**Kick-off: 10 litre laboratory carboy with a tap**

Teaching and quality-control labs make up water, buffers and mild reagents in bulk and draw them off all day. They need a 10 litre carboy that stands at the bench edge, drains by gravity through a tap near its base, and can be carried full. We plan for 20,000 a year.

**Targets**
- Holds 10 L, with the level readable from outside in litres and in US quarts over the upper half, within 5%.
- Fits our customers' shelving: at most 280 mm wide, 430 mm high and, with the tap shut, 325 mm front to back.
- Empty mass at most 1.2 kg.
- Any one handle holds three times the full weight.
- At least 2.5 L/min from a full vessel; no drip when shut.
- The tap works with one finger, at 20 N or less, and survives a 50 N push when fully open.
- The cap seals by gloved hand, at 6 N m or less.
- Dispenses at 0 to 60 °C. Stands empty in a -80 °C freezer between batches.
- Wiped with 70% ethanol or dilute bleach. Cap and tap come off, and the tap comes apart, without tools; these parts must bear 121 °C in an autoclave. The vessel need not.
- No metal may touch the sample.

**Must mate with**
- Filling closures and funnels for the 83 mm buttress neck: 83 mm root, 88 mm over the crests, 8 mm pitch, 65 mm bore.
- 5/8 in (15.9 mm) bore tubing, pushed on with up to 50 N.
- Blanking caps for a 1-1/8 in, 12 threads per inch male outlet.

**Cost:** 12 euros ex works, packed.

**Means:** we are a plastics labware firm with injection and blow moulding, thermoforming, sheet and tube extrusion, plastics welding, pad printing and a machine shop. Outside suppliers cover rubber goods, cut sheet, springs, turned metal, rotational moulding and cartons.

**Design reasoning**

**What 10 litres asks for**

Full, the carboy weighs about 11 kg, or 108 N. Three times that on one handle is 324 N, which I take as 330 N. The liquid stands about 200 mm above the valve, so the seals see only 2 kPa. The harder loads come from hands: 50 N on the lever, and 50 N up the spout as tubing goes on.

**A drum that fits the shelf**

I choose a round body, 249 mm in diameter with a 3 mm wall. Its inside area is 46,400 mm², so 10 L stands 216 mm deep, plus 13 mm for what floor, heel and tap recess take away: 228 mm, with over a litre of headroom above. The capped height is 405 mm.

A slimmer 220 mm body would raise the level by 62 mm and the cap to about 467 mm, over the 430 mm limit. A 280 mm body would be lower, but would leave more liquid below the outlet and put the litre marks closer together.

The tap stands on a flat set 34.5 mm behind the drum's outline. Front to back is then 295 mm. On the full outline it would be 329 mm, which the shelf refuses.

**Handles from the same wall**

Separate moulded handles would need tools, fixings and holes. The cost aim decides against them: the mould pinches two walls into solid bars, 14 mm deep and 6 mm wide, between shoulder and neck. They span 234 mm, inside the drum's diameter. The neck is tall enough to set them about 35 mm above the shoulder. 15 mm lower they would leave only about 20 mm for the fingers: a gloved hand gets a poor hold there and may drop 11 kg.

Taken as a bar built in at both ends over 56 mm, 330 N gives 330 × 56 / 8 = 2.3 N m. On a section modulus of about 164 mm³ that is 14 MPa, against roughly 25 MPa yield for HDPE. A 2 mm wall would give a 4 mm bar at over 21 MPa. A 4 mm wall would add about 0.3 kg and break the mass limit. So the wall is 3 mm.

The vessel is natural HDPE because it stays tough at -80 °C, where PP is brittle, and the level shows through it. Extrusion blow moulding asks for round corners and a parting plane through handles, neck and flat. A 165 mm parison laid flat is 259 mm wide and covers both handles. The base is arched 2 mm along the mould's pull so that its middle stays off the bench.

The scales are shallow grooves beside the parting line: 5 to 10 quarts over the tap, 5 to 10 L on the opposite side. The long marks at 6 and 10 carry their figure and unit, US QT or L, as nothing else tells one scale from the other. The figures are only 0.3 mm deep, so the wall springs off them as the mould opens. The groove round the shoulder runs 11 mm above the 10 L mark. At the foot of the shoulder's curve it would lie only about 3 mm from that mark, and might be mistaken for it.

**Getting a fine thread onto a blown wall**

A 3 mm blown wall cannot follow a thread of 2.117 mm pitch. A bulkhead fitting with a nut inside means reaching down through a 65 mm neck, and adds a gasket. I weld on a moulded boss instead. It is HDPE like the vessel, and its pilot is spin-welded into a drilled 25 mm hole with 0.1 to 0.15 mm of melt a side.

Tubing pushed on with 50 N, 64 mm out from the flat, bends the pilot with 3.2 N m. At a section modulus of about 810 mm³ that is 4 MPa.

**A tap that aims, seals and comes off**

If the thread sealed, the spout would point wherever the thread ended. So an O-ring on the boss's 17.7 mm nipple seals in the tap's socket, and a lock nut only clamps. Six sprung fingers on the nut hook behind the inlet's sleeve. They draw the tap home and keep the nut on it for washing. At 1.5 N m the clamp is about 1.5 / (0.2 × 0.0286) = 260 N. If someone overtightens, the nut lands on a step of the boss after 0.8 mm.

**Valve without metal or grease**

A spring-closed button wants a metal spring near the sample. A tapered plug seals only where two moulded cones match, and usually wants grease. I use a screw-down stem with O-rings.

A quarter turn on a 6.5 mm pitch lifts the stem 1.6 mm. That leaves about 0.9 mm under the seat ring at 9.3 mm radius: 2π × 9.3 × 0.9 = 53 mm². At 2 m/s and a discharge coefficient of 0.55 the flow is about 3.5 L/min. A 4 mm pitch would halve the opening and miss the target. The thread has one start, so the lever always shuts in the same place, and its lead angle of about 5° is low enough to lock itself.

Shut, the stem's nose lands on the 40° seat with its ring squeezed 16%. Thread and blade keep 1 mm of room, so only the seat ends the travel. Open, a leaf on the lever meets a square stop on the barrel. Once the tap is off the vessel for washing, a thumbnail eases the leaf over the stop and the lever screws out with the stem.

Tap and cap are PP, which bears 121 °C where HDPE would soften.

**A cap that also vents**

The neck's rim is faced and chamfered to a land 1.4 mm wide, which presses 0.5 mm into a 4 mm silicone gasket. I estimate 190 N and just under 5 N m. The full 3 mm rim would at least double both. Half a turn back lifts the cap 4 mm and lets air in along the thread, so there is no vent to make or clean.

**Tools and bought parts**

Boss, cap, nut, tap body, lever and stem are injection moulded, with unscrewing steel for the boss, cap, nut and body. The lever's outside thread opens between slides. The gasket is cut from sheet, which needs only a steel-rule die. Two of the three silicone O-rings are the same 17 × 2.5 size; the seat's is 14 × 2.

**Order of assembly**

1. Trim the vessel, face and bore the neck, drill the outlet, weld the boss and fit its O-ring.
2. Weld the stem into the lever ultrasonically and roll on both rings.
3. Snap the nut over the inlet's sleeve.
4. Screw the lever in until its leaf snaps past the stop, and on to shut.
5. Push the tap onto the nipple, aim it and tighten the nut.
6. Stretch the gasket into the cap, screw the cap on and test for leaks with air.

**Check against the brief**

- Capacity: met; 10 L at 228 mm, below the neck.
- Scales within 5%: to be tested on blown vessels. Readable over the upper half: met in litres, from 5 to 10, but missed in quarts, as the last mark, at 10, is only 9.46 L. A mark at 10.5 quarts, or 9.94 L, must be added. The long marks at 6 and 10 carry figures and units, and the user counts the short ones from them.
- Size: met; 249 mm wide (limit 280), 405 mm high (430), 295 mm deep with the tap shut (325). The open lever reaches further, to 327 mm.
- Empty mass: met, at about 1.0 kg against 1.2 kg.
- One handle at 330 N: to be tested, above all at the roots. The outer leg stands about 48 mm tall and gives a little, which takes the collar's end from 14 to about 17 MPa. At 60 °C HDPE keeps only about half its yield, so a handle that warm would yield at this load: the bars must be made deeper.
- Flow and no drip: to be tested; 3.5 L/min estimated.
- Lever force: to be tested; about 17 N estimated at the end of shutting.
- 50 N on the open lever: to be tested. The leaf has little in hand and I expect it to give way near 90 N.
- Cap torque: to be tested; just under 5 N m estimated.
- Temperature: 0 to 60 °C suits all the materials, except for the warm handle's load above. At -80 °C the PP parts are brittle and the silicone hard, so the carboy may stand there empty but the tap must not be worked or knocked. To be tested.
- Cleaning: HDPE, PP and silicone stand wiping with 70% ethanol or dilute bleach: met. Cap and tap come off by hand, at an estimated 2.4 N m for the cap and 1 N m for the nut: to be tested. To take the tap apart, a thumbnail must ease the leaf, at an estimated 30 to 45 N: to be tested. Autoclaving at 121 °C: to be tested.
- No metal: met; HDPE, PP and silicone only.
- Neck: met on size, at 83/88 mm, 8 mm pitch and 65 mm bore; fit with bought closures to be tested.
- Tubing: met on size, with an 18 mm bead for a 15.9 mm bore; push-on force to be tested.
- Blanking caps: the thread is met, but a cap must also clear the nipple, which stands 10 mm beyond it. To be tested, once the buyer has given the caps' inside depth; shallow ones would need a shorter nipple.
- Cost: not costed; parts, tools at 20,000 a year and packing must be added up against the 12 euros before release. Blown handles, a die-cut gasket and a shared O-ring size serve it.

Some points stay open. The port's lower edge is 31.5 mm above the bench, so about a litre stays behind until the vessel is tipped; the buyer must say whether that will do, or the outlet must move down. The user must loosen the cap or the flow gulps. Nothing returns the lever, so a tap left open stays open and can empty the vessel onto the floor; I have to ask the buyer whether it needs a self-closing valve.

Between collar and outer leg the handle's opening is about 50 mm long, room for two gloved fingers, so carrying it full in gloves is still to be tested. If that hold is too poor, the collar must be slimmer or the legs stand further out.

design.py (build123d, millimetres) builds the pieces and their assembly, and ends with product, the parts list, where each made piece names the folder of its shop programs. Its other words: bodies: what moves as one, the first standing still; joins: how the copies of a body hold; joints: a tree, each at 0 in the pose drawn; after: joints that move first; holds_by: the pair that keeps a setting, or hand, or load; stops: copies that meet at the end of a range; followers: pushed along until they touch; order: each copy with the way it comes from, and how far; show: about six seconds of the product at work; comes_out: pulls right out; pushed: stays until it is moved on; edge: stands at a table's edge; limbs: a latch, tab or flap that bends as part of its piece; yearly: how many are made in a year; spec: the ratings, loads, sizes and flows of such a product; turn: leaves its place by turning; fills: oil, gas, sand, potting or vacuum in a vessel, not drawn.

FILE: design.py
"""Round HDPE carboy, 10 L, with a screw cap and a quarter-turn spigot."""
from math import degrees, pi, radians, tan

from build123d import *


# Vessel
BODY_R, HEIGHT = 124.5, 405
WALL = 3
HEEL_FILLET, SHOULDER_FILLET = 35, 42
SHOULDER_Z, SHOULDER_ANGLE = 257, 16
SEAM_LEAN, SEAM_WIDTH = 20, 2  # degrees up the shoulder's curve, which keeps it 11 above the 10 L tick
PUSH_UP, PUSH_UP_W = 2, 110  # the base's middle is raised, as an arch along the mould's pull
COLLAR_R, COLLAR_Z, COLLAR_FILLET, NECK_Z = 53.5, 334, 8, 338
FLAT_Y, LEDGE_Z, LEDGE_ANGLE, RECESS_FILLET = -90, 68, 32, 11
HANDLE_Y, HANDLE_Z, HANDLE_ANGLE, HANDLE_BEND = 110, 323, 15, 16  # centre line
HANDLE_DEPTH, HANDLE_WIDTH, HANDLE_EDGE, HANDLE_BLEND = 14, 2 * WALL, 2.5, 2  # two walls, pinched into one solid bar
# Behind each root the two walls meet in a shallow, open vee: a slice of a lens, at (y, z, slope)
DIMPLE_R, DIMPLE_W, DIMPLE_ARC, DIMPLES = 15, 38, 84, ((38.5, 320, 0), (100, 246, 50))

# Graduations: the ticks stand at the levels of 5 to 10 measures
TICK_WIDTH, TICK_DEPTH, TICK_GAP = 1.4, 0.3, 3
FIRST_TICK, TICK_LENGTHS = 5, (13, 33, 13, 13, 13, 33)
DEAD_Z = 12.8  # what the floor, the heel and the recess take from a plain cylinder, as a height
QUART = 946_353  # mm3; the scale over the spigot ends at 2 1/2 US gallons
LITRE = 1_000_000  # the scale under the other handle ends at 10 L
SCALES = ((QUART, -90, "US QT"), (LITRE, 90, "L"))
# Figures and units at the long ticks, in square strokes through points on a cell 1 wide and 2 high
FIGURE_W, FIGURE_STROKE, FIGURE_STEP = 3, 1, 5
STROKES = {
    "0": ((0, 0), (0, 2), (1, 2), (1, 0), (0, 0)),
    "1": ((0.5, 0), (0.5, 2)),
    "6": ((1, 2), (0, 2), (0, 0), (1, 0), (1, 1), (0, 1)),
    "L": ((0, 2), (0, 0), (1, 0)),
    "Q": ((0.5, -0.6), (0.5, 0), (0, 0), (0, 2), (1, 2), (1, 0), (0.5, 0)),
    "S": ((1, 2), (0, 2), (0, 1), (1, 1), (1, 0), (0, 0)),
    "T": ((0.5, 0), (0.5, 2), (0, 2), (1, 2)),
    "U": ((0, 2), (0, 0), (1, 0), (1, 2)),
}

# 83 mm buttress closure (83B): 83 at the root, 88 over the crests, bore 65
# The blown wall keeps its thickness and follows the 2.5 deep thread, which is drawn plain at its crests
NECK_D, NECK_THREAD, NECK_PITCH, NECK_BORE = 83, 88, 8, 65
THREAD_Z0, THREAD_Z1, RIM_Z = 346, 371, 398  # the thread runs on 2 mm below the tight cap's
RIM_CHAMFER = 0.8  # inside and outside; the faced land between them bites into the gasket

# Cap, from the lower edge of its skirt
CAP_Z, CAP_WALL = 342, 3.5
CAP_H = HEIGHT - CAP_Z
CROWN_R, SKIRT_R, BAND_R = 42, 47.5, 50
BAND_H, SKIRT_H, CROWN_Z = 4, 39.5, 44
PANEL_R, PANEL_DEPTH, PIP_R = 31, 0.3, 2.5
CAP_RIBS, CAP_RIB_W = 24, 4.5
CAP_LEAD_IN, CAP_THREAD_END = 6, 37
GASKET_OD, GASKET_ID, GASKET_T = 74.5, 58.5, 4  # 40 Shore A, squeezed 0.5 by the rim
KEEPER_R, KEEPER_H, KEEPER_WALL = 30.3, 7, 2  # the ring that the gasket is stretched over, by 3.5%
CEILING = CAP_H - CAP_WALL

# Boss, outward from the flat. Thread 1-1/8 in, 12 threads an inch
BOSS_THREAD, BOSS_PITCH = 28.58, 2.117
OUTLET_D, FLANGE_D, FLANGE_T, BOSS_CORE = 25, 36, 3, 21
SHOULDER_S, NIPPLE_D, NIPPLE_L, PORT_D = 23, 17.7, 10, 11
STEP_L, NIPPLE_BEAD = 2.5, 0.24  # the inlet ring is stretched 4% on the nipple, in the groove between this step and this bead
DOGS, DOG_W, DOG_DEPTH = 4, 4, 1.5  # notches that hold the boss while its cavity unscrews, and drive it in the spin welder
MELT, TRAP = 0.15, 1  # a side: the interference of a welded shear joint, and the groove that takes its flash

# O-rings: 17 x 2.5 at inlet and stem, 14 x 2 at the seat
RING_ID, CORD, GROOVE_W, SEAT_RING_ID, SEAT_CORD = 17, 2.5, 3.4, 14, 2
PLAY = 0.15  # a side, in the guides next to the rings

# Lock nut, from its open end
NUT_S, NUT_L, NUT_GRIP = 5.5, 36.5, 19
NUT_R, NUT_RIBS, NUT_RIB_R, FINGER_R = 16.4, 48, 0.6, 15.3
FINGERS, SLIT_W, SLIT_L = 6, 1.6, 15
NUT_GUIDE, HOOK_Z, BARB = 7, 32, 1.5  # square hooks snap behind the inlet's sleeve, and keep the nut captive
NUT_STOP = NUT_S - 0.8  # overtightened, the nut lands on a step of the boss before its hooks can jump

# Spigot body, about the crossing of its inlet and stem axes
SPIGOT_Y, SPIGOT_Z = -154, 37
BARREL_R, BARREL_FOOT_R, BARREL_FILLET, BARREL_EDGE = 16, 13.4, 6, 1.5
BARREL_TOP, BARREL_BELLY, BARREL_FOOT = 30, 16, -12
SPOUT_R, BEAD_R, SPOUT_END = 8.25, 9, -25  # takes 5/8 in (15.9 mm) bore tubing
INLET_D = 22
SLEEVE_D, SOCKET_D, SOCKET_LEAD = 25.3, 21.6, 0.6  # the socket squeezes the inlet ring 20%
MOUTH = FLAT_Y - SHOULDER_S - SPIGOT_Y
SLEEVE_L = NUT_S + HOOK_Z - SHOULDER_S
# A self-locking stub thread, 1 deep, whose crests the rings clear. It has one start, so the lever always shuts in the same place
STEM_THREAD, STEM_PITCH, BARREL_THREAD_Z = 25, 6.5, 12.5
BORE_R, BORE_TOP, THROAT_R, SEAT_R, SEAT_Z, SEAT_SLOPE = 10.9, 11, 6, 10.6, -10.5, 40  # the seat is a cone
STOP_R, STOP_Z, STOP_TOP, STOP_RAMP = 17.8, 16.5, 21, 10.5  # the handle stop behind the barrel: square in front, a ramp behind

# Lever: blade, head and threaded hub
HEAD_R, HEAD_Z, HEAD_TOP, HEAD_WALL = 16.25, 32.5, 37, 2.5
DISH_R, DISH_DEPTH = 11.25, 0.4
REACH, BLADE_ROOT_TOP, BLADE_TOP, BLADE_Z, BLADE_TIP, BLADE_ANGLE = 48, 36.5, 34, 19.5, 3.5, 7
BLADE_WALL, BLADE_GAP, BLADE_ARCH = 1.5, 2.6, 4
TAKE_UP = 1  # thread and blade have this much room below shut, so that only the seat ends the travel
HUB_THREAD_Z = BARREL_THREAD_Z + TAKE_UP
TURN = 90
# A leaf hangs behind the head, and its edge meets the stop when the valve is open. Screwed in, it rides up the ramp and
# snaps down; to take the lever out for washing, a thumbnail eases it over the stop
TAIL_X, TAIL_T, TAIL_BACK, TAIL_EDGE, TAIL_ROOT = 16.3, 2, -7.5, 4, 12
TAIL_Z, TAIL_KNEE, TAIL_HINGE, TAIL_TOP = 15, 21, 29.5, 34.5

# Stem, welded into the hub. The stem ring's groove lies between the two, so that no mould seam crosses it
GROOVE_R, STEM_RING_Z = 8.85, 7.5  # squeezes the stem ring 16%
HUB_Z, PISTON_R = STEM_RING_Z + GROOVE_W / 2, BORE_R - PLAY
HUB_BORE_R, TENON_L = 8.3, 4
STEM_FLANGE_R, STEM_WAIST_R, STEM_WALL = 10.6, 7.6, 2.4  # the waist leaves the liquid room to pass round the stem
# The seat ring is stretched 6% in its groove, behind a nose that reaches its cord's centre. The nose lands on the seat
# with the ring squeezed 16%, and seals there too
SEAT_GROOVE_R, SEAT_GROOVE_W, NOSE_R, NOSE_LAND = 7.4, 1.75, 8.4, 1.2
NOSE_Z = SEAT_Z + (NOSE_R - THROAT_R) * tan(radians(SEAT_SLOPE))

ON_FLAT = Location((0, FLAT_Y, SPIGOT_Z), (90, 0, 0))
SPIGOT = Location((0, SPIGOT_Y, SPIGOT_Z))


def section(*corners):
    """Half section about Z, through corners (r, z) or (r, z, fillet radius)."""
    with BuildSketch(Plane.XZ) as half:
        Polygon(*[corner[:2] for corner in corners], align=None)
        for r, z, *radius in corners:
            if radius:
                fillet(half.vertices().sort_by_distance((r, z))[0], radius[0])
    return half.sketch


def rise(run, angle):
    return run * tan(radians(angle))


def level(volume):
    """The height to which that volume fills the vessel, between the recess and the shoulder."""
    return DEAD_Z + volume / (pi * (BODY_R - WALL) ** 2)


def vessel_form(inset=0, top=RIM_Z):
    """The blown shape as a solid: its outside, or with an inset the room within."""
    lip = NECK_BORE / 2 + WALL
    outline = section(
        (-inset, 0), (BODY_R, 0, HEEL_FILLET), (BODY_R, SHOULDER_Z, SHOULDER_FILLET),
        (COLLAR_R, SHOULDER_Z + rise(BODY_R - COLLAR_R, SHOULDER_ANGLE), COLLAR_FILLET), (COLLAR_R, COLLAR_Z, COLLAR_FILLET), (NECK_D / 2, NECK_Z, 2),
        (NECK_D / 2, THREAD_Z0 - 4, 2), (NECK_THREAD / 2, THREAD_Z0), (NECK_THREAD / 2, THREAD_Z1), (lip, THREAD_Z1 + 10, 3), (lip, top), (-inset, top))
    if inset:
        outline = offset(outline, -inset, kind=Kind.INTERSECTION)
    with BuildPart() as form:
        revolve(outline.rotate(Axis.Z, 45), Axis.Z)
        # The handles are solid, so they are no part of the room within
        foot, root = SHOULDER_Z - 15, COLLAR_R - 10
        for side in () if inset else (1, -1):
            y = side * HANDLE_Y
            with BuildLine(Plane.YZ) as path:
                FilletPolyline((y, foot), (y, HANDLE_Z - rise(HANDLE_Y - root, HANDLE_ANGLE)), (side * root, HANDLE_Z), radius=HANDLE_BEND)
            with BuildSketch(Plane.XY.offset(foot)), Locations((0, y)):
                RectangleRounded(HANDLE_WIDTH, HANDLE_DEPTH, HANDLE_EDGE)
            sweep(path=path.line)
            fillet(form.edges(Select.NEW), HANDLE_BLEND)
        # The recess that takes the spigot, and the arch under the base
        with BuildSketch(Plane.YZ) as recess:
            reach, corner = BODY_R + 5, (FLAT_Y + inset, LEDGE_Z + rise(inset, 45 - LEDGE_ANGLE / 2))
            Polygon((corner[0], -1), corner, (-reach, corner[1] + rise(reach + corner[0], LEDGE_ANGLE)), (-reach, -1), align=None)
            fillet(recess.vertices().sort_by_distance(corner)[0], RECESS_FILLET + inset)
        extrude(amount=reach, both=True, mode=Mode.SUBTRACT)
        fillet(form.edges(Select.NEW), RECESS_FILLET - inset)
        with BuildSketch(Plane.YZ):
            arch = PUSH_UP_W**2 / (8 * PUSH_UP)
            with Locations((0, PUSH_UP - arch)):
                Circle(arch + inset)
        extrude(amount=reach, both=True, mode=Mode.SUBTRACT)
        # Shallow vees: the seam round the shoulder, and the ticks beside the parting line
        vees = [(SHOULDER_Z - rise(SHOULDER_FILLET, 45 - SHOULDER_ANGLE / 2), SEAM_WIDTH, 360, -90, SEAM_LEAN)]
        for measure, side, _ in SCALES:
            vees += [(level(k * measure), TICK_WIDTH, degrees(length / BODY_R), side, 0) for k, length in enumerate(TICK_LENGTHS, FIRST_TICK)]
        r = BODY_R - inset
        for z, width, arc, side, lean in vees:
            vee = section((r - TICK_DEPTH, z), (r + TICK_DEPTH, z - width - inset), (r + TICK_DEPTH, z + width + inset))
            vee = vee.rotate(Axis((BODY_R - SHOULDER_FILLET, 0, z), (0, -1, 0)), lean)
            revolve(vee.rotate(Axis.Z, side - degrees(TICK_GAP / BODY_R) - arc), Axis.Z, arc, mode=Mode.SUBTRACT)
    return form.part


def figures():
    """Cutters for the figure and unit at the outer end of each long tick, one for each character."""
    long, cutters = max(TICK_LENGTHS), []
    signs = [(level(k * measure), side, place, sign)
             for measure, side, unit in SCALES
             for k, length in enumerate(TICK_LENGTHS, FIRST_TICK) if length == long
             for place, sign in enumerate(reversed(f"{k} {unit}"), 1) if sign in STROKES]
    for z, side, place, sign in signs:
        with BuildPart() as cutter:
            with BuildSketch(Plane.YZ.offset(BODY_R - TICK_DEPTH)):
                for (x0, y0), (x1, y1) in zip(STROKES[sign], STROKES[sign][1:]):
                    with Locations((FIGURE_W * (x0 + x1 - 1) / 2, z - FIGURE_STROKE / 2 + FIGURE_W * ((y0 + y1) / 2 - 2))):
                        Rectangle(FIGURE_W * abs(x1 - x0) + FIGURE_STROKE, FIGURE_W * abs(y1 - y0) + FIGURE_STROKE)
            extrude(amount=1)
        cutters.append(cutter.part.rotate(Axis.Z, side - degrees((TICK_GAP + long + place * FIGURE_STEP) / BODY_R)))
    return cutters


def make_vessel():
    with BuildPart() as dimple:
        revolve(section((0, -DIMPLE_W / 2), (DIMPLE_R, 0, 0.5), (0, DIMPLE_W / 2)).rotate(Axis.Z, -DIMPLE_ARC / 2), Axis.Z, DIMPLE_ARC)
    with BuildPart() as vessel:
        add(vessel_form())
        add(vessel_form(WALL, RIM_Z + 2 * WALL), mode=Mode.SUBTRACT)
        add(figures(), mode=Mode.SUBTRACT)
        with PolarLocations(0, 2), Locations([Plane.YZ * Location((y, z), slope) for y, z, slope in DIMPLES]):
            add(dimple.part, mode=Mode.SUBTRACT)
        chamfer(vessel.edges().group_by(Axis.Z)[-1], RIM_CHAMFER)
        with Locations(ON_FLAT):
            Hole(OUTLET_D / 2, 2 * WALL)
    return vessel.part


def make_cap():
    thread, crown_in = NECK_THREAD / 2, CROWN_R - CAP_WALL
    with BuildPart() as rib:
        revolve(section((0, BAND_H - 1), (CAP_RIB_W / 2, BAND_H - 1), (CAP_RIB_W / 2 - 0.3, SKIRT_H - 0.3, 1.7), (0, SKIRT_H - 0.3)), Axis.Z)
    with BuildPart() as cap:
        revolve(section(
            (0, CAP_H), (PIP_R, CAP_H), (PIP_R + 0.5, CAP_H - PANEL_DEPTH), (PANEL_R, CAP_H - PANEL_DEPTH), (PANEL_R + 0.5, CAP_H), (CROWN_R, CAP_H, 1.5), (CROWN_R + 0.4, CROWN_Z, 1),
            (SKIRT_R - 0.4, SKIRT_H), (SKIRT_R, BAND_H), (BAND_R - 0.1, BAND_H), (BAND_R, 0), (0, 0)), Axis.Z)
        with PolarLocations(BAND_R - 0.2 - CAP_RIB_W / 2, CAP_RIBS):
            add(rib.part)
        revolve(section(
            (0, 0), (thread + 1.6, 0), (thread + 1.4, CAP_LEAD_IN - 3), (thread, CAP_LEAD_IN), (thread, CAP_THREAD_END),
            (crown_in + 0.4, CROWN_Z - 1.5, 2), (crown_in, CEILING, 0.5), (KEEPER_R, CEILING), (KEEPER_R - 0.05, CEILING - GASKET_T - 1), (KEEPER_R - 0.6, CEILING - KEEPER_H),
            (KEEPER_R - KEEPER_WALL + 0.2, CEILING - KEEPER_H), (KEEPER_R - KEEPER_WALL, CEILING, 1), (0, CEILING)), Axis.Z, mode=Mode.SUBTRACT)
    return cap.part


def make_gasket():
    with BuildPart() as gasket:
        with BuildSketch():
            Circle(GASKET_OD / 2)
            Circle(GASKET_ID / 2, mode=Mode.SUBTRACT)
        extrude(amount=GASKET_T)
    return gasket.part


def make_boss():
    thread, nipple, tip = BOSS_THREAD / 2, NIPPLE_D / 2, SHOULDER_S + NIPPLE_L
    pilot, flange, step, groove = OUTLET_D / 2 + MELT, FLANGE_D / 2, SOCKET_D / 2 - PLAY, SHOULDER_S + STEP_L
    with BuildPart() as boss:
        revolve(section(
            (BOSS_CORE / 2, -WALL - 1), (pilot - 0.6, -WALL - 1), (pilot - 0.05, -WALL), (pilot, TRAP, 0.4), (pilot + TRAP, TRAP, 0.4), (pilot + TRAP + 0.2, 0),
            (flange - 0.1, 0), (flange, FLANGE_T), (NUT_R, FLANGE_T), (NUT_R - 0.1, NUT_STOP), (thread, NUT_STOP, 0.4), (thread, SHOULDER_S - 1), (thread - 1, SHOULDER_S),
            (step, SHOULDER_S), (step - 0.05, groove, 0.3), (nipple + 0.02, groove, 0.3), (nipple - 0.02, groove + GROOVE_W - 0.4),
            (nipple + NIPPLE_BEAD, groove + GROOVE_W), (nipple + NIPPLE_BEAD - 0.03, tip - 2), (nipple - 0.7, tip),
            (PORT_D / 2, tip), (PORT_D / 2 + 0.2, SHOULDER_S - 1.5), (BOSS_CORE / 2 - 0.4, SHOULDER_S - 4, 1)), Axis.Z)
        with BuildSketch(), PolarLocations(flange, DOGS, 180 / DOGS):
            RectangleRounded(2 * DOG_DEPTH, DOG_W, 0.6)
        extrude(amount=FLANGE_T, mode=Mode.SUBTRACT)
    return boss.part


def make_nut():
    thread, sleeve = BOSS_THREAD / 2, SLEEVE_D / 2
    bore, hook = sleeve + PLAY, sleeve - BARB
    with BuildPart() as nut:
        revolve(section(
            (thread + 0.5, 0), (NUT_R + 0.2, 0), (NUT_R, NUT_GRIP), (NUT_R - 0.1, NUT_GRIP + 2, 0.6), (FINGER_R + 0.15, NUT_GRIP + 2.5), (FINGER_R, NUT_L, 1),
            (bore, NUT_L), (hook, HOOK_Z + 1), (hook, HOOK_Z), (bore, HOOK_Z), (bore + 0.25, NUT_GRIP + 1), (thread, NUT_GRIP),
            (thread, NUT_GUIDE), (thread + 0.3, NUT_GUIDE - 0.5)), Axis.Z)
        with PolarLocations(NUT_R - 0.1, NUT_RIBS):
            Cone(NUT_RIB_R + 0.15, NUT_RIB_R - 0.1, NUT_GRIP, align=(Align.CENTER, Align.CENTER, Align.MIN))
        # Slits part the collar into fingers that spring over the inlet's sleeve
        for k in range(FINGERS // 2):
            with BuildSketch(Plane.XZ.rotated((0, 0, (k + 0.5) * 360 / FINGERS))):
                root = NUT_L - SLIT_L
                Polygon((-SLIT_W / 2 + 0.2, root), (SLIT_W / 2 - 0.2, root), (SLIT_W / 2, NUT_L), (-SLIT_W / 2, NUT_L), align=None)
            extrude(amount=NUT_R, both=True, mode=Mode.SUBTRACT)
    return nut.part


def barrel_bore():
    """Thread, seal bore and seat, down to the throat."""
    thread = STEM_THREAD / 2
    with BuildPart() as bore:
        revolve(section(
            (0, BARREL_TOP), (thread, BARREL_TOP), (thread, BARREL_THREAD_Z), (BORE_R + 0.6, BARREL_THREAD_Z - 0.3), (BORE_R + 0.05, BORE_TOP), (BORE_R - 0.05, PORT_D / 2),
            (SEAT_R, SEAT_Z + rise(SEAT_R - THROAT_R, SEAT_SLOPE)), (THROAT_R, SEAT_Z), (0, SEAT_Z)), Axis.Z)
    return bore.part


def inlet_bore():
    """Lead-in, O-ring socket, room for the nipple, and port; Z runs along the inlet."""
    room, socket, floor = NIPPLE_D / 2 + NIPPLE_BEAD + PLAY, SOCKET_D / 2, MOUTH - STEP_L - GROOVE_W
    with BuildPart() as bore:
        revolve(section(
            (0, 0), (PORT_D / 2 - 0.1, 0), (PORT_D / 2, BORE_R + 1.5), (INLET_D / 2 - 3, BARREL_R - 1), (INLET_D / 2 - 2.8, MOUTH - NIPPLE_L - 3), (room - 0.05, MOUTH - NIPPLE_L - 0.5),
            (room, floor), (socket - 0.02, floor, 0.3), (socket + 0.03, MOUTH - 1.5), (socket + SOCKET_LEAD, MOUTH), (0, MOUTH)), Axis.Z)
    return Rot(-90, 0, 0) * bore.part


def spigot_form():
    """Barrel, beaded spout, inlet and handle stop, before they are cored."""
    with BuildPart(mode=Mode.PRIVATE) as inlet:
        neck, sleeve, back = INLET_D / 2, SLEEVE_D / 2, MOUTH - SLEEVE_L
        revolve(section((0, 0), (neck, 0), (neck, back), (sleeve, back), (sleeve, MOUTH - 0.5), (sleeve - 0.25, MOUTH), (0, MOUTH)), Axis.Z)
    with BuildPart() as form:
        revolve(section(
            (0, BARREL_TOP), (BARREL_R, BARREL_TOP, BARREL_EDGE), (BARREL_R - 0.5, BARREL_BELLY, 150), (BARREL_FOOT_R, BARREL_FOOT + 2.5, BARREL_FILLET),
            (SPOUT_R, BARREL_FOOT - 0.5, 1), (SPOUT_R, SPOUT_END + 5), (BEAD_R + 0.2, SPOUT_END + 2.5, 2), (SPOUT_R - 0.3, SPOUT_END), (0, SPOUT_END)), Axis.Z)
        add(inlet.part, rotation=(-90, 0, 0))
        with BuildSketch(Plane.XY.offset(STOP_Z)):
            face = -TAIL_EDGE
            Polygon((0, 0), (0, BARREL_R), (face, BARREL_R), (face, STOP_R), (face - 3, STOP_R - 1.2), (-STOP_RAMP, STOP_RAMP), align=None)
        extrude(amount=STOP_TOP - STOP_Z)
    return form.part


def spout_bore():
    with BuildPart() as bore:
        revolve(section((0, SEAT_Z), (THROAT_R, SEAT_Z), (THROAT_R + 0.2, SPOUT_END), (0, SPOUT_END)), Axis.Z)
    return bore.part


def make_spigot_body():
    with BuildPart() as body:
        add(spigot_form())
        add([barrel_bore(), inlet_bore(), spout_bore()], mode=Mode.SUBTRACT)
    return body.part


def stem_form():
    """Tenon, stem ring's land, flange, waist, seat ring's groove and nose."""
    tenon, top, flange, shoulder = HUB_BORE_R + MELT, HUB_Z + TENON_L, HUB_Z - GROOVE_W, NOSE_Z + SEAT_GROOVE_W
    collar = SEAT_GROOVE_R + SEAT_CORD - 0.2
    with BuildPart() as form:
        revolve(section(
            (0, top), (tenon - 0.5, top), (tenon - 0.03, top - 1), (tenon, HUB_Z), (GROOVE_R - 0.02, HUB_Z), (GROOVE_R + 0.02, flange, 0.4), (STEM_FLANGE_R, flange),
            (STEM_FLANGE_R, flange - 2, 0.4), (STEM_WAIST_R, flange - 2, 0.6), (STEM_WAIST_R, shoulder + 2.6, 1), (collar, shoulder + 1), (collar, shoulder),
            (SEAT_GROOVE_R, shoulder, 0.3), (SEAT_GROOVE_R, NOSE_Z, 0.3), (NOSE_R, NOSE_Z), (NOSE_R - NOSE_LAND, NOSE_Z - rise(NOSE_LAND, SEAT_SLOPE), 0.5), (0, NOSE_Z - 1.5)), Axis.Z)
    return form.part


def stem_core():
    """The hollow that keeps the walls even."""
    top, floor, wide, narrow = HUB_Z + TENON_L, NOSE_Z + 1, GROOVE_R - STEM_WALL, STEM_WAIST_R - STEM_WALL
    with BuildPart() as core:
        revolve(section(
            (0, top), (wide, top), (wide - 0.1, STEM_RING_Z - 1.5), (narrow, STEM_RING_Z - 5), (narrow - 0.2, floor, 1), (0, floor)), Axis.Z)
    return core.part


def make_stem():
    with BuildPart() as stem:
        add(stem_form())
        add(stem_core(), mode=Mode.SUBTRACT)
    return stem.part


def blade_plan(inset, start, end):
    """Corners of the wedge-shaped blade between two distances from the stem's axis."""
    root, tip = (BLADE_TIP / 2 + rise(REACH - reach, BLADE_ANGLE) - inset for reach in (start, end))
    return [(-start, root), (-end, tip), (-end, -tip), (-start, -root)]


def lever_hollows():
    """What is cored from below: the hub's bore and the blade."""
    ceiling = HEAD_TOP - DISH_DEPTH - HEAD_WALL
    with BuildPart() as hollows:
        revolve(section(
            (0, HUB_Z), (HUB_BORE_R + 0.3, HUB_Z), (HUB_BORE_R + 0.25, HUB_Z + TRAP), (HUB_BORE_R, HUB_Z + TRAP + 0.3), (HUB_BORE_R, HUB_Z + TENON_L),
            (HUB_BORE_R - 0.2, ceiling, 1), (0, ceiling)), Axis.Z)
        with BuildSketch(Plane.XY.offset(BLADE_Z)):
            Polygon(*blade_plan(BLADE_WALL, BARREL_R + BLADE_GAP + 2.5, REACH - 6), align=None)
        extrude(amount=BLADE_TOP - BLADE_Z - HEAD_WALL, dir=(0, 0, 1), taper=1)
    return hollows.part


def lever_form():
    """Blade, head, threaded hub and tail, before they are cored."""
    thread, clear, neck = STEM_THREAD / 2, BARREL_R + BLADE_GAP, BARREL_TOP + TAKE_UP
    with BuildPart() as form:
        # The blade's neck arches over the barrel's rounded edge, and its inner edge clears the stop
        with BuildSketch(Plane.XY.offset(BLADE_Z)):
            Polygon(*blade_plan(0, HUB_BORE_R, REACH), align=None)
        extrude(amount=HEAD_TOP - BLADE_Z, dir=(0, 0, 1))
        extrude(section(
            (-REACH, BLADE_Z), (-clear, BLADE_Z), (-clear, neck, BLADE_ARCH), (-HUB_BORE_R, neck), (-HUB_BORE_R, BLADE_ROOT_TOP),
            (-DISH_R - 2, BLADE_ROOT_TOP), (-REACH, BLADE_TOP)), amount=HEAD_R, both=True, mode=Mode.INTERSECT)
        fillet([edge for edge in form.edges() if edge.center().X < -REACH / 2 and edge.center().Z > BLADE_Z + 1], 0.6)
        revolve(section(
            (0, HEAD_TOP - DISH_DEPTH), (DISH_R, HEAD_TOP - DISH_DEPTH), (DISH_R + 0.3, HEAD_TOP), (HEAD_R, HEAD_TOP, 1.5), (HEAD_R, HEAD_Z),
            (thread, HEAD_Z), (thread, HUB_THREAD_Z), (PISTON_R, HUB_THREAD_Z - 0.5), (PISTON_R, HUB_Z), (0, HUB_Z)), Axis.Z)
        with BuildPart():
            extrude(section(
                (0, neck), (TAIL_X, neck, neck - TAIL_HINGE), (TAIL_X, TAIL_Z + 0.8), (TAIL_X + 0.8, TAIL_Z), (TAIL_X + TAIL_T, TAIL_Z), (TAIL_X + TAIL_T, TAIL_TOP, 1.5),
                (0, TAIL_TOP)), amount=TAIL_ROOT, both=True, taper=0.5)
            with BuildSketch(Plane.YZ) as leaf:
                Polygon((TAIL_BACK, TAIL_Z), (TAIL_EDGE, TAIL_Z), (TAIL_EDGE, TAIL_KNEE), (TAIL_ROOT, TAIL_HINGE + 0.5), (TAIL_ROOT, HEAD_TOP), (TAIL_BACK, HEAD_TOP), align=None)
                fillet(leaf.vertices().sort_by_distance((TAIL_EDGE, TAIL_KNEE))[0], 4)
            extrude(amount=TAIL_X + TAIL_T, mode=Mode.INTERSECT)
    return form.part


def make_lever():
    with BuildPart() as lever:
        add(lever_form())
        add(lever_hollows(), mode=Mode.SUBTRACT)
    return lever.part


def make_o_ring(bore, cord):
    with BuildPart() as ring:
        Torus((bore + cord) / 2, cord / 2)
    return ring.part


if __name__ == "__main__":
    assembly = Compound(children=[
        Location() * make_vessel(),  # Vessel-1
        ON_FLAT * make_boss(),  # Boss-1
        Location((0, 0, CAP_Z), (0, 0, 11)) * make_cap(),  # Cap-1
        Location((0, 0, CAP_Z + CEILING - GASKET_T)) * make_gasket(),  # Cap gasket-1
        ON_FLAT * Location((0, 0, NUT_S), (0, 0, -10)) * make_nut(),  # Lock nut-1
        ON_FLAT * Pos(0, 0, SHOULDER_S + STEP_L + GROOVE_W / 2) * make_o_ring(RING_ID, CORD),  # Inlet O-ring-1
        SPIGOT * make_spigot_body(),  # Spigot body-1
        SPIGOT * make_lever(),  # Lever-1
        SPIGOT * make_stem(),  # Stem-1
        SPIGOT * Pos(0, 0, STEM_RING_Z) * make_o_ring(RING_ID, CORD),  # Stem O-ring-1
        SPIGOT * Pos(0, 0, NOSE_Z + SEAT_GROOVE_W / 2) * make_o_ring(SEAT_RING_ID, SEAT_CORD),  # Seat O-ring-1
    ])


def thread(male, d, pitch, z0, z1):
    return [{"male": male, "d": d, "pitch": pitch, "from": [0, 0, z0], "to": [0, 0, z1]}]


NATURAL, BLUE = "#dcdce4 plastic", "#0a4cb0 plastic"  # both are translucent, and the level is read through the wall
SEAL = {"material": "silicone", "finish": "#b5472f rubber"}
CAP_OFF = 360 * (THREAD_Z1 - CAP_Z - CAP_LEAD_IN + 1) / NECK_PITCH
NUT_OFF = 360 * 5
SEATING = 360 * (RIM_Z - CAP_Z - CEILING + GASKET_T) / NECK_PITCH  # the cap's turn from first touch to tight
CAP_TIGHT, CAP_LOOSE = 4800, 2400  # N mm: the rim's land presses the gasket with 190 N, and the gasket relaxes
DRAG, SEAT_TURN = 200, 25  # the stem ring's friction in N mm, and the lever's turn from the seat ring's first touch to shut
HANDLE_GRIP = [0, -80, HANDLE_Z - rise(80 - COLLAR_R + 10, HANDLE_ANGLE) - HANDLE_DEPTH / 2]
CAP_GRIP = {"grip": "Cap-1", "at": [SKIRT_R, 0, CAP_Z + SKIRT_H / 2], "hold": "Vessel-1", "by": [["Cap gasket-1", "Vessel-1"]], "source": "worked"}
LEVER_GRIP = {"grip": "Lever-1", "at": [5 - REACH, SPIGOT_Y, SPIGOT_Z + (BLADE_TOP + BLADE_Z) / 2], "hold": "Vessel-1",
              "by": [["Stem O-ring-1", "Spigot body-1"], ["Seat O-ring-1", "Spigot body-1"]], "source": "worked"}
NUT_HOLD = {"grip": "Lock nut-1", "at": [NUT_R, FLAT_Y - NUT_S - NUT_GRIP + 3, SPIGOT_Z], "hold": "Vessel-1",
            "by": [["Lock nut-1", "Spigot body-1"], ["Inlet O-ring-1", "Spigot body-1"]], "source": "worked"}
product = {
    "name": "Round HDPE laboratory carboy with spigot, 10 L",
    "yearly": 20000,
    "pieces": {
        "Vessel": {"folder": "vessel", "material": "HDPE", "finish": NATURAL, "threads": thread(True, NECK_THREAD, NECK_PITCH, THREAD_Z0, THREAD_Z1)},
        "Boss": {"folder": "boss", "material": "HDPE", "finish": NATURAL, "threads": thread(True, BOSS_THREAD, BOSS_PITCH, NUT_S, SHOULDER_S)},
        "Cap": {"folder": "cap", "material": "PP", "finish": "white plastic", "threads": thread(False, NECK_THREAD, NECK_PITCH, CAP_LEAD_IN, CAP_THREAD_END)},
        "Cap gasket": {"folder": "cap_gasket", "material": "silicone", "finish": "white rubber"},
        "Lock nut": {"folder": "lock_nut", "material": "PP", "finish": "#d6d4c6 plastic", "threads": thread(False, BOSS_THREAD, BOSS_PITCH, NUT_GUIDE, NUT_GRIP)},
        "Spigot body": {"folder": "spigot_body", "material": "PP", "finish": BLUE, "threads": thread(False, STEM_THREAD, STEM_PITCH, BARREL_THREAD_Z, BARREL_TOP)},
        "Lever": {"folder": "lever", "material": "PP", "finish": BLUE, "threads": thread(True, STEM_THREAD, STEM_PITCH, HUB_THREAD_Z, BARREL_TOP + TAKE_UP)},
        "Stem": {"folder": "stem", "material": "PP", "finish": BLUE},
        "Inlet O-ring": {"bought": f"ORING {RING_ID}x{CORD}", **SEAL},
        "Stem O-ring": {"bought": f"ORING {RING_ID}x{CORD}", **SEAL},
        "Seat O-ring": {"bought": f"ORING {SEAT_RING_ID}x{SEAT_CORD}", **SEAL},
    },
    "bodies": {
        "vessel": ["Vessel-1", "Boss-1", "Inlet O-ring-1"],
        "cap": ["Cap-1", "Cap gasket-1"],
        "nut": ["Lock nut-1"],
        "spigot": ["Spigot body-1"],
        "lever": ["Stem-1", "Lever-1", "Stem O-ring-1", "Seat O-ring-1"],
    },
    "joins": [
        ["Boss-1", "Vessel-1", "weld"],  # spin weld
        ["Cap gasket-1", "Cap-1", "press"],
        ["Stem-1", "Lever-1", "weld"],  # ultrasonic shear joint; the horn bears under the stem's flange
        # The lock nut is snapped on the spigot body too, but turns on it, so it has no join
    ],
    "joints": [
        {"name": "cap", "type": "screw", "on": "vessel", "moves": "cap", "at": [0, 0, RIM_Z], "axis": [0, 0, 1], "pitch": NECK_PITCH, "range": [0, CAP_OFF],
         "comes_out": True, "holds_by": ["Cap gasket-1", "Vessel-1"]},
        # With the nut eased, the spigot swivels to aim the spout; with the nut off, it pulls off the nipple
        {"name": "spigot", "type": "turn-slide", "on": "vessel", "moves": "spigot", "at": [0, FLAT_Y - SHOULDER_S, SPIGOT_Z], "axis": [0, -1, 0],
         "range": {"slide": [0, NIPPLE_L], "turn": [-180, 180]}, "after": {"nut": 90}, "comes_out": True, "holds_by": ["Lock nut-1", "Spigot body-1"]},
        {"name": "nut", "type": "screw", "on": "vessel", "moves": "nut", "at": [0, FLAT_Y - SHOULDER_S, SPIGOT_Z], "axis": [0, -1, 0], "pitch": BOSS_PITCH,
         "range": [0, NUT_OFF], "comes_out": True, "holds_by": ["Lock nut-1", "Spigot body-1"]},
        # The working quarter turn; for washing, with the tail eased over its stop, the lever screws right out
        {"name": "valve", "type": "screw", "on": "spigot", "moves": "lever", "at": [0, SPIGOT_Y, SPIGOT_Z + HUB_THREAD_Z], "axis": [0, 0, 1],
         "pitch": STEM_PITCH, "range": [0, TURN], "holds_by": ["Stem O-ring-1", "Spigot body-1"]},
    ],
    "followers": [{"joint": "spigot.slide", "between": ["Spigot body-1", "Lock nut-1"], "pushed": True}],  # the hooks draw it on, the nut's end pushes it off
    "limbs": [{"name": "tail", "of": "Lever-1", "box": [[TAIL_X - 1, -HEAD_R, TAIL_Z - 1], [TAIL_X + TAIL_T + 1, HEAD_R, TAIL_HINGE]],
               "at": [TAIL_X + TAIL_T / 2, SPIGOT_Y, SPIGOT_Z + TAIL_HINGE], "axis": [0, -1, 0], "range": [0, 11]}],
    "stops": [
        {"joint": "valve", "at": 0, "between": ["Stem-1", "Spigot body-1"]},
        {"joint": "valve", "at": TURN, "between": ["tail", "Spigot body-1"]},
    ],
    "order": [
        {"put": ["Vessel-1"]},
        {"put": ["Boss-1"], "from": [0, -1, 0], "travel": 20},
        {"put": ["Inlet O-ring-1"], "from": [0, -1, 0], "travel": 10},
        {"group": "stem", "steps": [
            {"put": ["Lever-1"]},
            {"put": ["Stem-1"], "from": [0, 0, -1], "travel": 10},
            {"put": ["Stem O-ring-1"], "from": [0, 0, -1], "travel": 30},
            {"put": ["Seat O-ring-1"], "from": [0, 0, -1], "travel": 10}]},
        {"group": "spigot", "steps": [
            {"put": ["Spigot body-1"]},
            {"put": ["Lock nut-1"], "from": [0, 1, 0], "travel": 25},  # its fingers spring over the sleeve
            {"put": ["@stem"], "from": [0, 0, 1], "travel": 45}]},  # screwed in until the tail has snapped over the stop, and on to shut
        {"put": ["@spigot"], "from": [0, -1, 0], "travel": 35},  # only the nut turns as it goes on
        {"group": "closure", "steps": [{"put": ["Cap-1"]}, {"put": ["Cap gasket-1"], "from": [0, 0, -1], "travel": 60}]},
        {"put": ["@closure"], "from": [0, 0, 1], "travel": 60},
    ],
    "show": [
        {"move": {"cap": 180}, "seconds": 1.5},
        {"move": {"valve": TURN}, "seconds": 1.5},
        {"move": {"valve": 0}, "seconds": 1.5},
        {"move": {"cap": 0}, "seconds": 1.5},
    ],
    "fills": [{"in": "Vessel-1", "of": "water", "litres": 10}],
    "edge": [0, -1, BODY_R],  # in use the spigot overhangs the bench
    "spec": {
        "size": [2 * BODY_R, BODY_R - SPIGOT_Y + HEAD_R, HEIGHT],
        "grams": 11000,  # full; 1 kg empty
        "mates": [["Boss-1", "1-1/8-12"]],
        "wetted": ["Vessel-1", "Boss-1", "Cap-1", "Cap gasket-1", "Spigot body-1", "Stem-1", "Inlet O-ring-1", "Stem O-ring-1", "Seat O-ring-1"],
        "meets": ["water", "ethanol", "bleach"],
        "range_c": [-100, 70],
        "flows": [{"of": "water", "bar": 0.03, "in": [0, FLAT_Y, SPIGOT_Z], "out": [0, SPIGOT_Y, SPIGOT_Z + SPOUT_END + 2],
                   "open": {"valve": TURN}, "shut": {"valve": 0}, "bore": 8}],
        "loads": [{"on": "Vessel-1", "newtons": 330, "way": [0, 0, 1], "at": HANDLE_GRIP},  # three times the full weight, on one handle
                  {"on": "Spigot body-1", "newtons": 50, "way": [0, 0, 1], "at": [0, SPIGOT_Y, SPIGOT_Z + SPOUT_END]},  # tubing pushed on
                  {"joint": "valve", "newtons": 50}],  # a finger's full force; it works with under 20 N
        "acts": [
            {"act": "screw cap open", "joint": "cap", "from": 0, "to": CAP_OFF, **CAP_GRIP, "curve": [[0, CAP_LOOSE], [SEATING, 100], [CAP_OFF, 50]]},
            {"act": "screw cap close", "joint": "cap", "from": CAP_OFF, "to": 0, **CAP_GRIP, "curve": [[CAP_OFF, 50], [SEATING, 100], [0, CAP_TIGHT]]},
            {"act": "lift", "mate": "bench", "grip": "Vessel-1", "at": HANDLE_GRIP, "by": ["weight"], "curve": [[0, 108], [100, 108]], "source": "worked"},
            {"act": "hose on barb", "mate": "5/8 in bore tubing", "grip": "Spigot body-1", "at": [0, SPIGOT_Y, SPIGOT_Z + SPOUT_END], "hold": "Spigot body-1",
             "by": ["hose stretched over the bead"], "curve": [[0, 0], [3, 45], [6, 35], [12, 50]], "source": "worked"},
            {"act": "loosen cap to vent", "joint": "cap", "from": 0, "to": 180, **CAP_GRIP, "curve": [[0, CAP_LOOSE], [SEATING, 100], [180, 50]]},
            {"act": "open spigot", "joint": "valve", "from": 0, "to": TURN, **LEVER_GRIP, "curve": [[0, 550], [SEAT_TURN, DRAG], [TURN - 2, DRAG], [TURN, 450]]},
            {"act": "shut spigot", "joint": "valve", "from": TURN, "to": 0, **LEVER_GRIP, "curve": [[TURN, DRAG], [SEAT_TURN, DRAG], [0, 750]]},
            {"act": "undo lock nut", "joint": "nut", "from": 0, "to": NUT_OFF, **NUT_HOLD, "curve": [[0, 1000], [40, 30], [1100, 30], [1150, 150], [NUT_OFF, 150]]},
            {"act": "tighten lock nut", "joint": "nut", "from": NUT_OFF, "to": 0, **NUT_HOLD, "curve": [[NUT_OFF, 30], [900, 30], [600, 300], [450, 150], [40, 150], [0, 1500]]},
        ],
    },
}
